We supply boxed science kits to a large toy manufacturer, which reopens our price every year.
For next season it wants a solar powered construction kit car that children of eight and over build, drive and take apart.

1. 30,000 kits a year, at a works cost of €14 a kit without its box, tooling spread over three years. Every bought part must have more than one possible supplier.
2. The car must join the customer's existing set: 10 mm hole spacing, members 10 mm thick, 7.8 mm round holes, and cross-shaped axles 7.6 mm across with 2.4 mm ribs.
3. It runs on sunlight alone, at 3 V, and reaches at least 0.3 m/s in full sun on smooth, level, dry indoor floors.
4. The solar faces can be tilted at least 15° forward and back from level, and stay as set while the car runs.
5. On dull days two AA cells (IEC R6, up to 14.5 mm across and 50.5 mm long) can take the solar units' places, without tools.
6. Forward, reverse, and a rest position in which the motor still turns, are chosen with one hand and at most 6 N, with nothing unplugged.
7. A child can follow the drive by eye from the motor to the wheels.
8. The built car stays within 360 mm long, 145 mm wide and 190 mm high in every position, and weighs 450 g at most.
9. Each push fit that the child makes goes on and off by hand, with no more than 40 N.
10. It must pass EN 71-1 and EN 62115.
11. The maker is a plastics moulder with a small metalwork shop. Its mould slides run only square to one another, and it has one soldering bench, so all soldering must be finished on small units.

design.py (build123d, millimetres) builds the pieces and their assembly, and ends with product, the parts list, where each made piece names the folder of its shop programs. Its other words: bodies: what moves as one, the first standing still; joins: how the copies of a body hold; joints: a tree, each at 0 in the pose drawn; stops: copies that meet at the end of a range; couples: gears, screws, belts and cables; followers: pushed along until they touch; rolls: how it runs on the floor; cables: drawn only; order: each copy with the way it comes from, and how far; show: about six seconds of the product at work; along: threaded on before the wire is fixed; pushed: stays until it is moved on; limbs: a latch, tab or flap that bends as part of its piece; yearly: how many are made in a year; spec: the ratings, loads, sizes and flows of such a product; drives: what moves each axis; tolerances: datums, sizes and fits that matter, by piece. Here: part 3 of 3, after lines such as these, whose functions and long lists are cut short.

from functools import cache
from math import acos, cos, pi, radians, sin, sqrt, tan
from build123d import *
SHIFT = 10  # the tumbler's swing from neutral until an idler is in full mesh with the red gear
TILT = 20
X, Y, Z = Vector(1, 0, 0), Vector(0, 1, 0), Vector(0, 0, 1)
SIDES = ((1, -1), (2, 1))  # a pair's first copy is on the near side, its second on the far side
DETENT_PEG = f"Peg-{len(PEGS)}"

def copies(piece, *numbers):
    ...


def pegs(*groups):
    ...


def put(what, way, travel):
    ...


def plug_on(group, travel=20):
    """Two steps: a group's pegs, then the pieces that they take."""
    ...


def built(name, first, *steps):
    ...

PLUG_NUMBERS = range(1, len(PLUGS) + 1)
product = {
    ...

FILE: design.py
    "order": [
        {"put": ["Long frame-1"]},
        put("Square frame-1", X, 20), put("Foot bearing-1", Y, 15), *plug_on("carrier 1"), *plug_on("cross 1"), put(pegs("cross 2"), Y, 12),
        built("front axle", "Long axle-1", put("Yellow gear-1", Y, 50)), put("@front axle", Y, 90),
        built("far side", "Long frame-2", put("Square frame-2", X, 20), *plug_on("carrier 2")), put("@far side", Y, 50),
        *plug_on("floor"), *plug_on("tail"), *plug_on("bumper spacer"), *plug_on("bumper post"), *plug_on("bumper top"),
        built("upright", "Short axle-1", put("Red gear-1", -Z, 30), put("Middle rod-1", Z, 55), put("Spacer-1", Z, 45), put("Red gear-2", Z, 35)), put("@upright", Z, 40),
        put("Shift gate-1", Z, 20),
        *[put([*copies("Link", k, 2 + k), f"Corner adapter-{k}"], side * Y, 20) for k, side in SIDES],
        *plug_on("adapter"), put(pegs("deck seat"), Z, 12),
        built("deck", "Short frame-1", *plug_on("deck end")), put("@deck", Z, 30),
        put(copies("Wire post", 1, 2), Z, 45), *plug_on("riser"),
        *[step for n in (1, 2) for step in (
            built(f"holder {n}", f"Holder-{n}", put(copies("Contact leaf", 2 * n - 1, 2 * n), Z, 20), put(copies("Socket", 2 * n - 1, 2 * n), Z, 15)), put(f"@holder {n}", Z, 30),
            built(f"panel {n}", f"Panel tray-{n}", put(copies("Stud tag", 2 * n - 1, 2 * n), Z.rotate(Axis.Y, TILT), 25), *[put(f"Panel stud-{2 * n - 2 + k}", side * Y, 10) for k, side in SIDES],
                  put(copies("Solar cell", 2 * n - 1, 2 * n), Z.rotate(Axis.Y, TILT), 10), put(f"Panel cover-{n}", Z.rotate(Axis.Y, TILT), 10)), put(f"@panel {n}", Z, 40))],
        built("motor", ["Motor-1", "Motor shaft-1"], put("Motor pinion-1", X, 10)),
        built("motor axle", "Motor axle-1", put("Blue gear-3", -X, 35)),
        built("motor unit", "Motor case-1", put("Socket tag-1", X, 30), put("Socket tag-2", X, 15), put(copies("Socket", 5, 6), Z, 15), put("@motor", X, 35), put(copies("Gear pin", 1, 2), X, 20),
              put("First cluster-1", X, 15), put("Second cluster-1", X, 15), put("Output gear-1", X, 15), put("Motor lid-1", X, 15), put("@motor axle", X, 15)),
        built("tumbler", "Square frame-5", put(copies("Idler pin", 1, 2), -Z, 25), put("Blue gear-1", Z, 15), put("Blue gear-2", Z, 15),
              *plug_on("beam seat"), *plug_on("beam"), put(DETENT_PEG, -Z, 12), *plug_on("handle foot", 35), *plug_on("handle arm"), *plug_on("handle bar")),
        put("@tumbler", Z, 80), put("Pivot pin-1", Z, 35), put("@motor unit", Z, 40),
        put("Long axle-2", -Y, 100),
        *[step for n, (_, side) in enumerate(SIDES * 2, 1) for step in (built(f"wheel {n}", f"Wheel-{n}", put(f"Tyre-{n}", side * Y, 20)), put(f"@wheel {n}", side * Y, 35))],
        *[step for n in PLUG_NUMBERS for step in (built(f"plug {n}", f"Plug body-{n}", put(f"Plug pin-{n}", Z, 30), put(f"Plug cap-{n}", Z, 10)), put(f"@plug {n}", Z, 25))],
    ],
    "show": [
        {"move": {"rear panel": -2 * TILT, "front panel": -2 * TILT}, "seconds": 0.8},
        {"move": {"rear panel": -TILT, "front panel": -TILT, "tumbler": -SHIFT}, "seconds": 0.8},
        {"move": {"motor axle": -720}, "seconds": 2, "steady": True},
        {"move": {"tumbler": SHIFT}, "seconds": 0.8},
        {"move": {"motor axle": -1440}, "seconds": 2, "steady": True},
    ],
    "spec": {"grams": 380, "volts": 3},
}
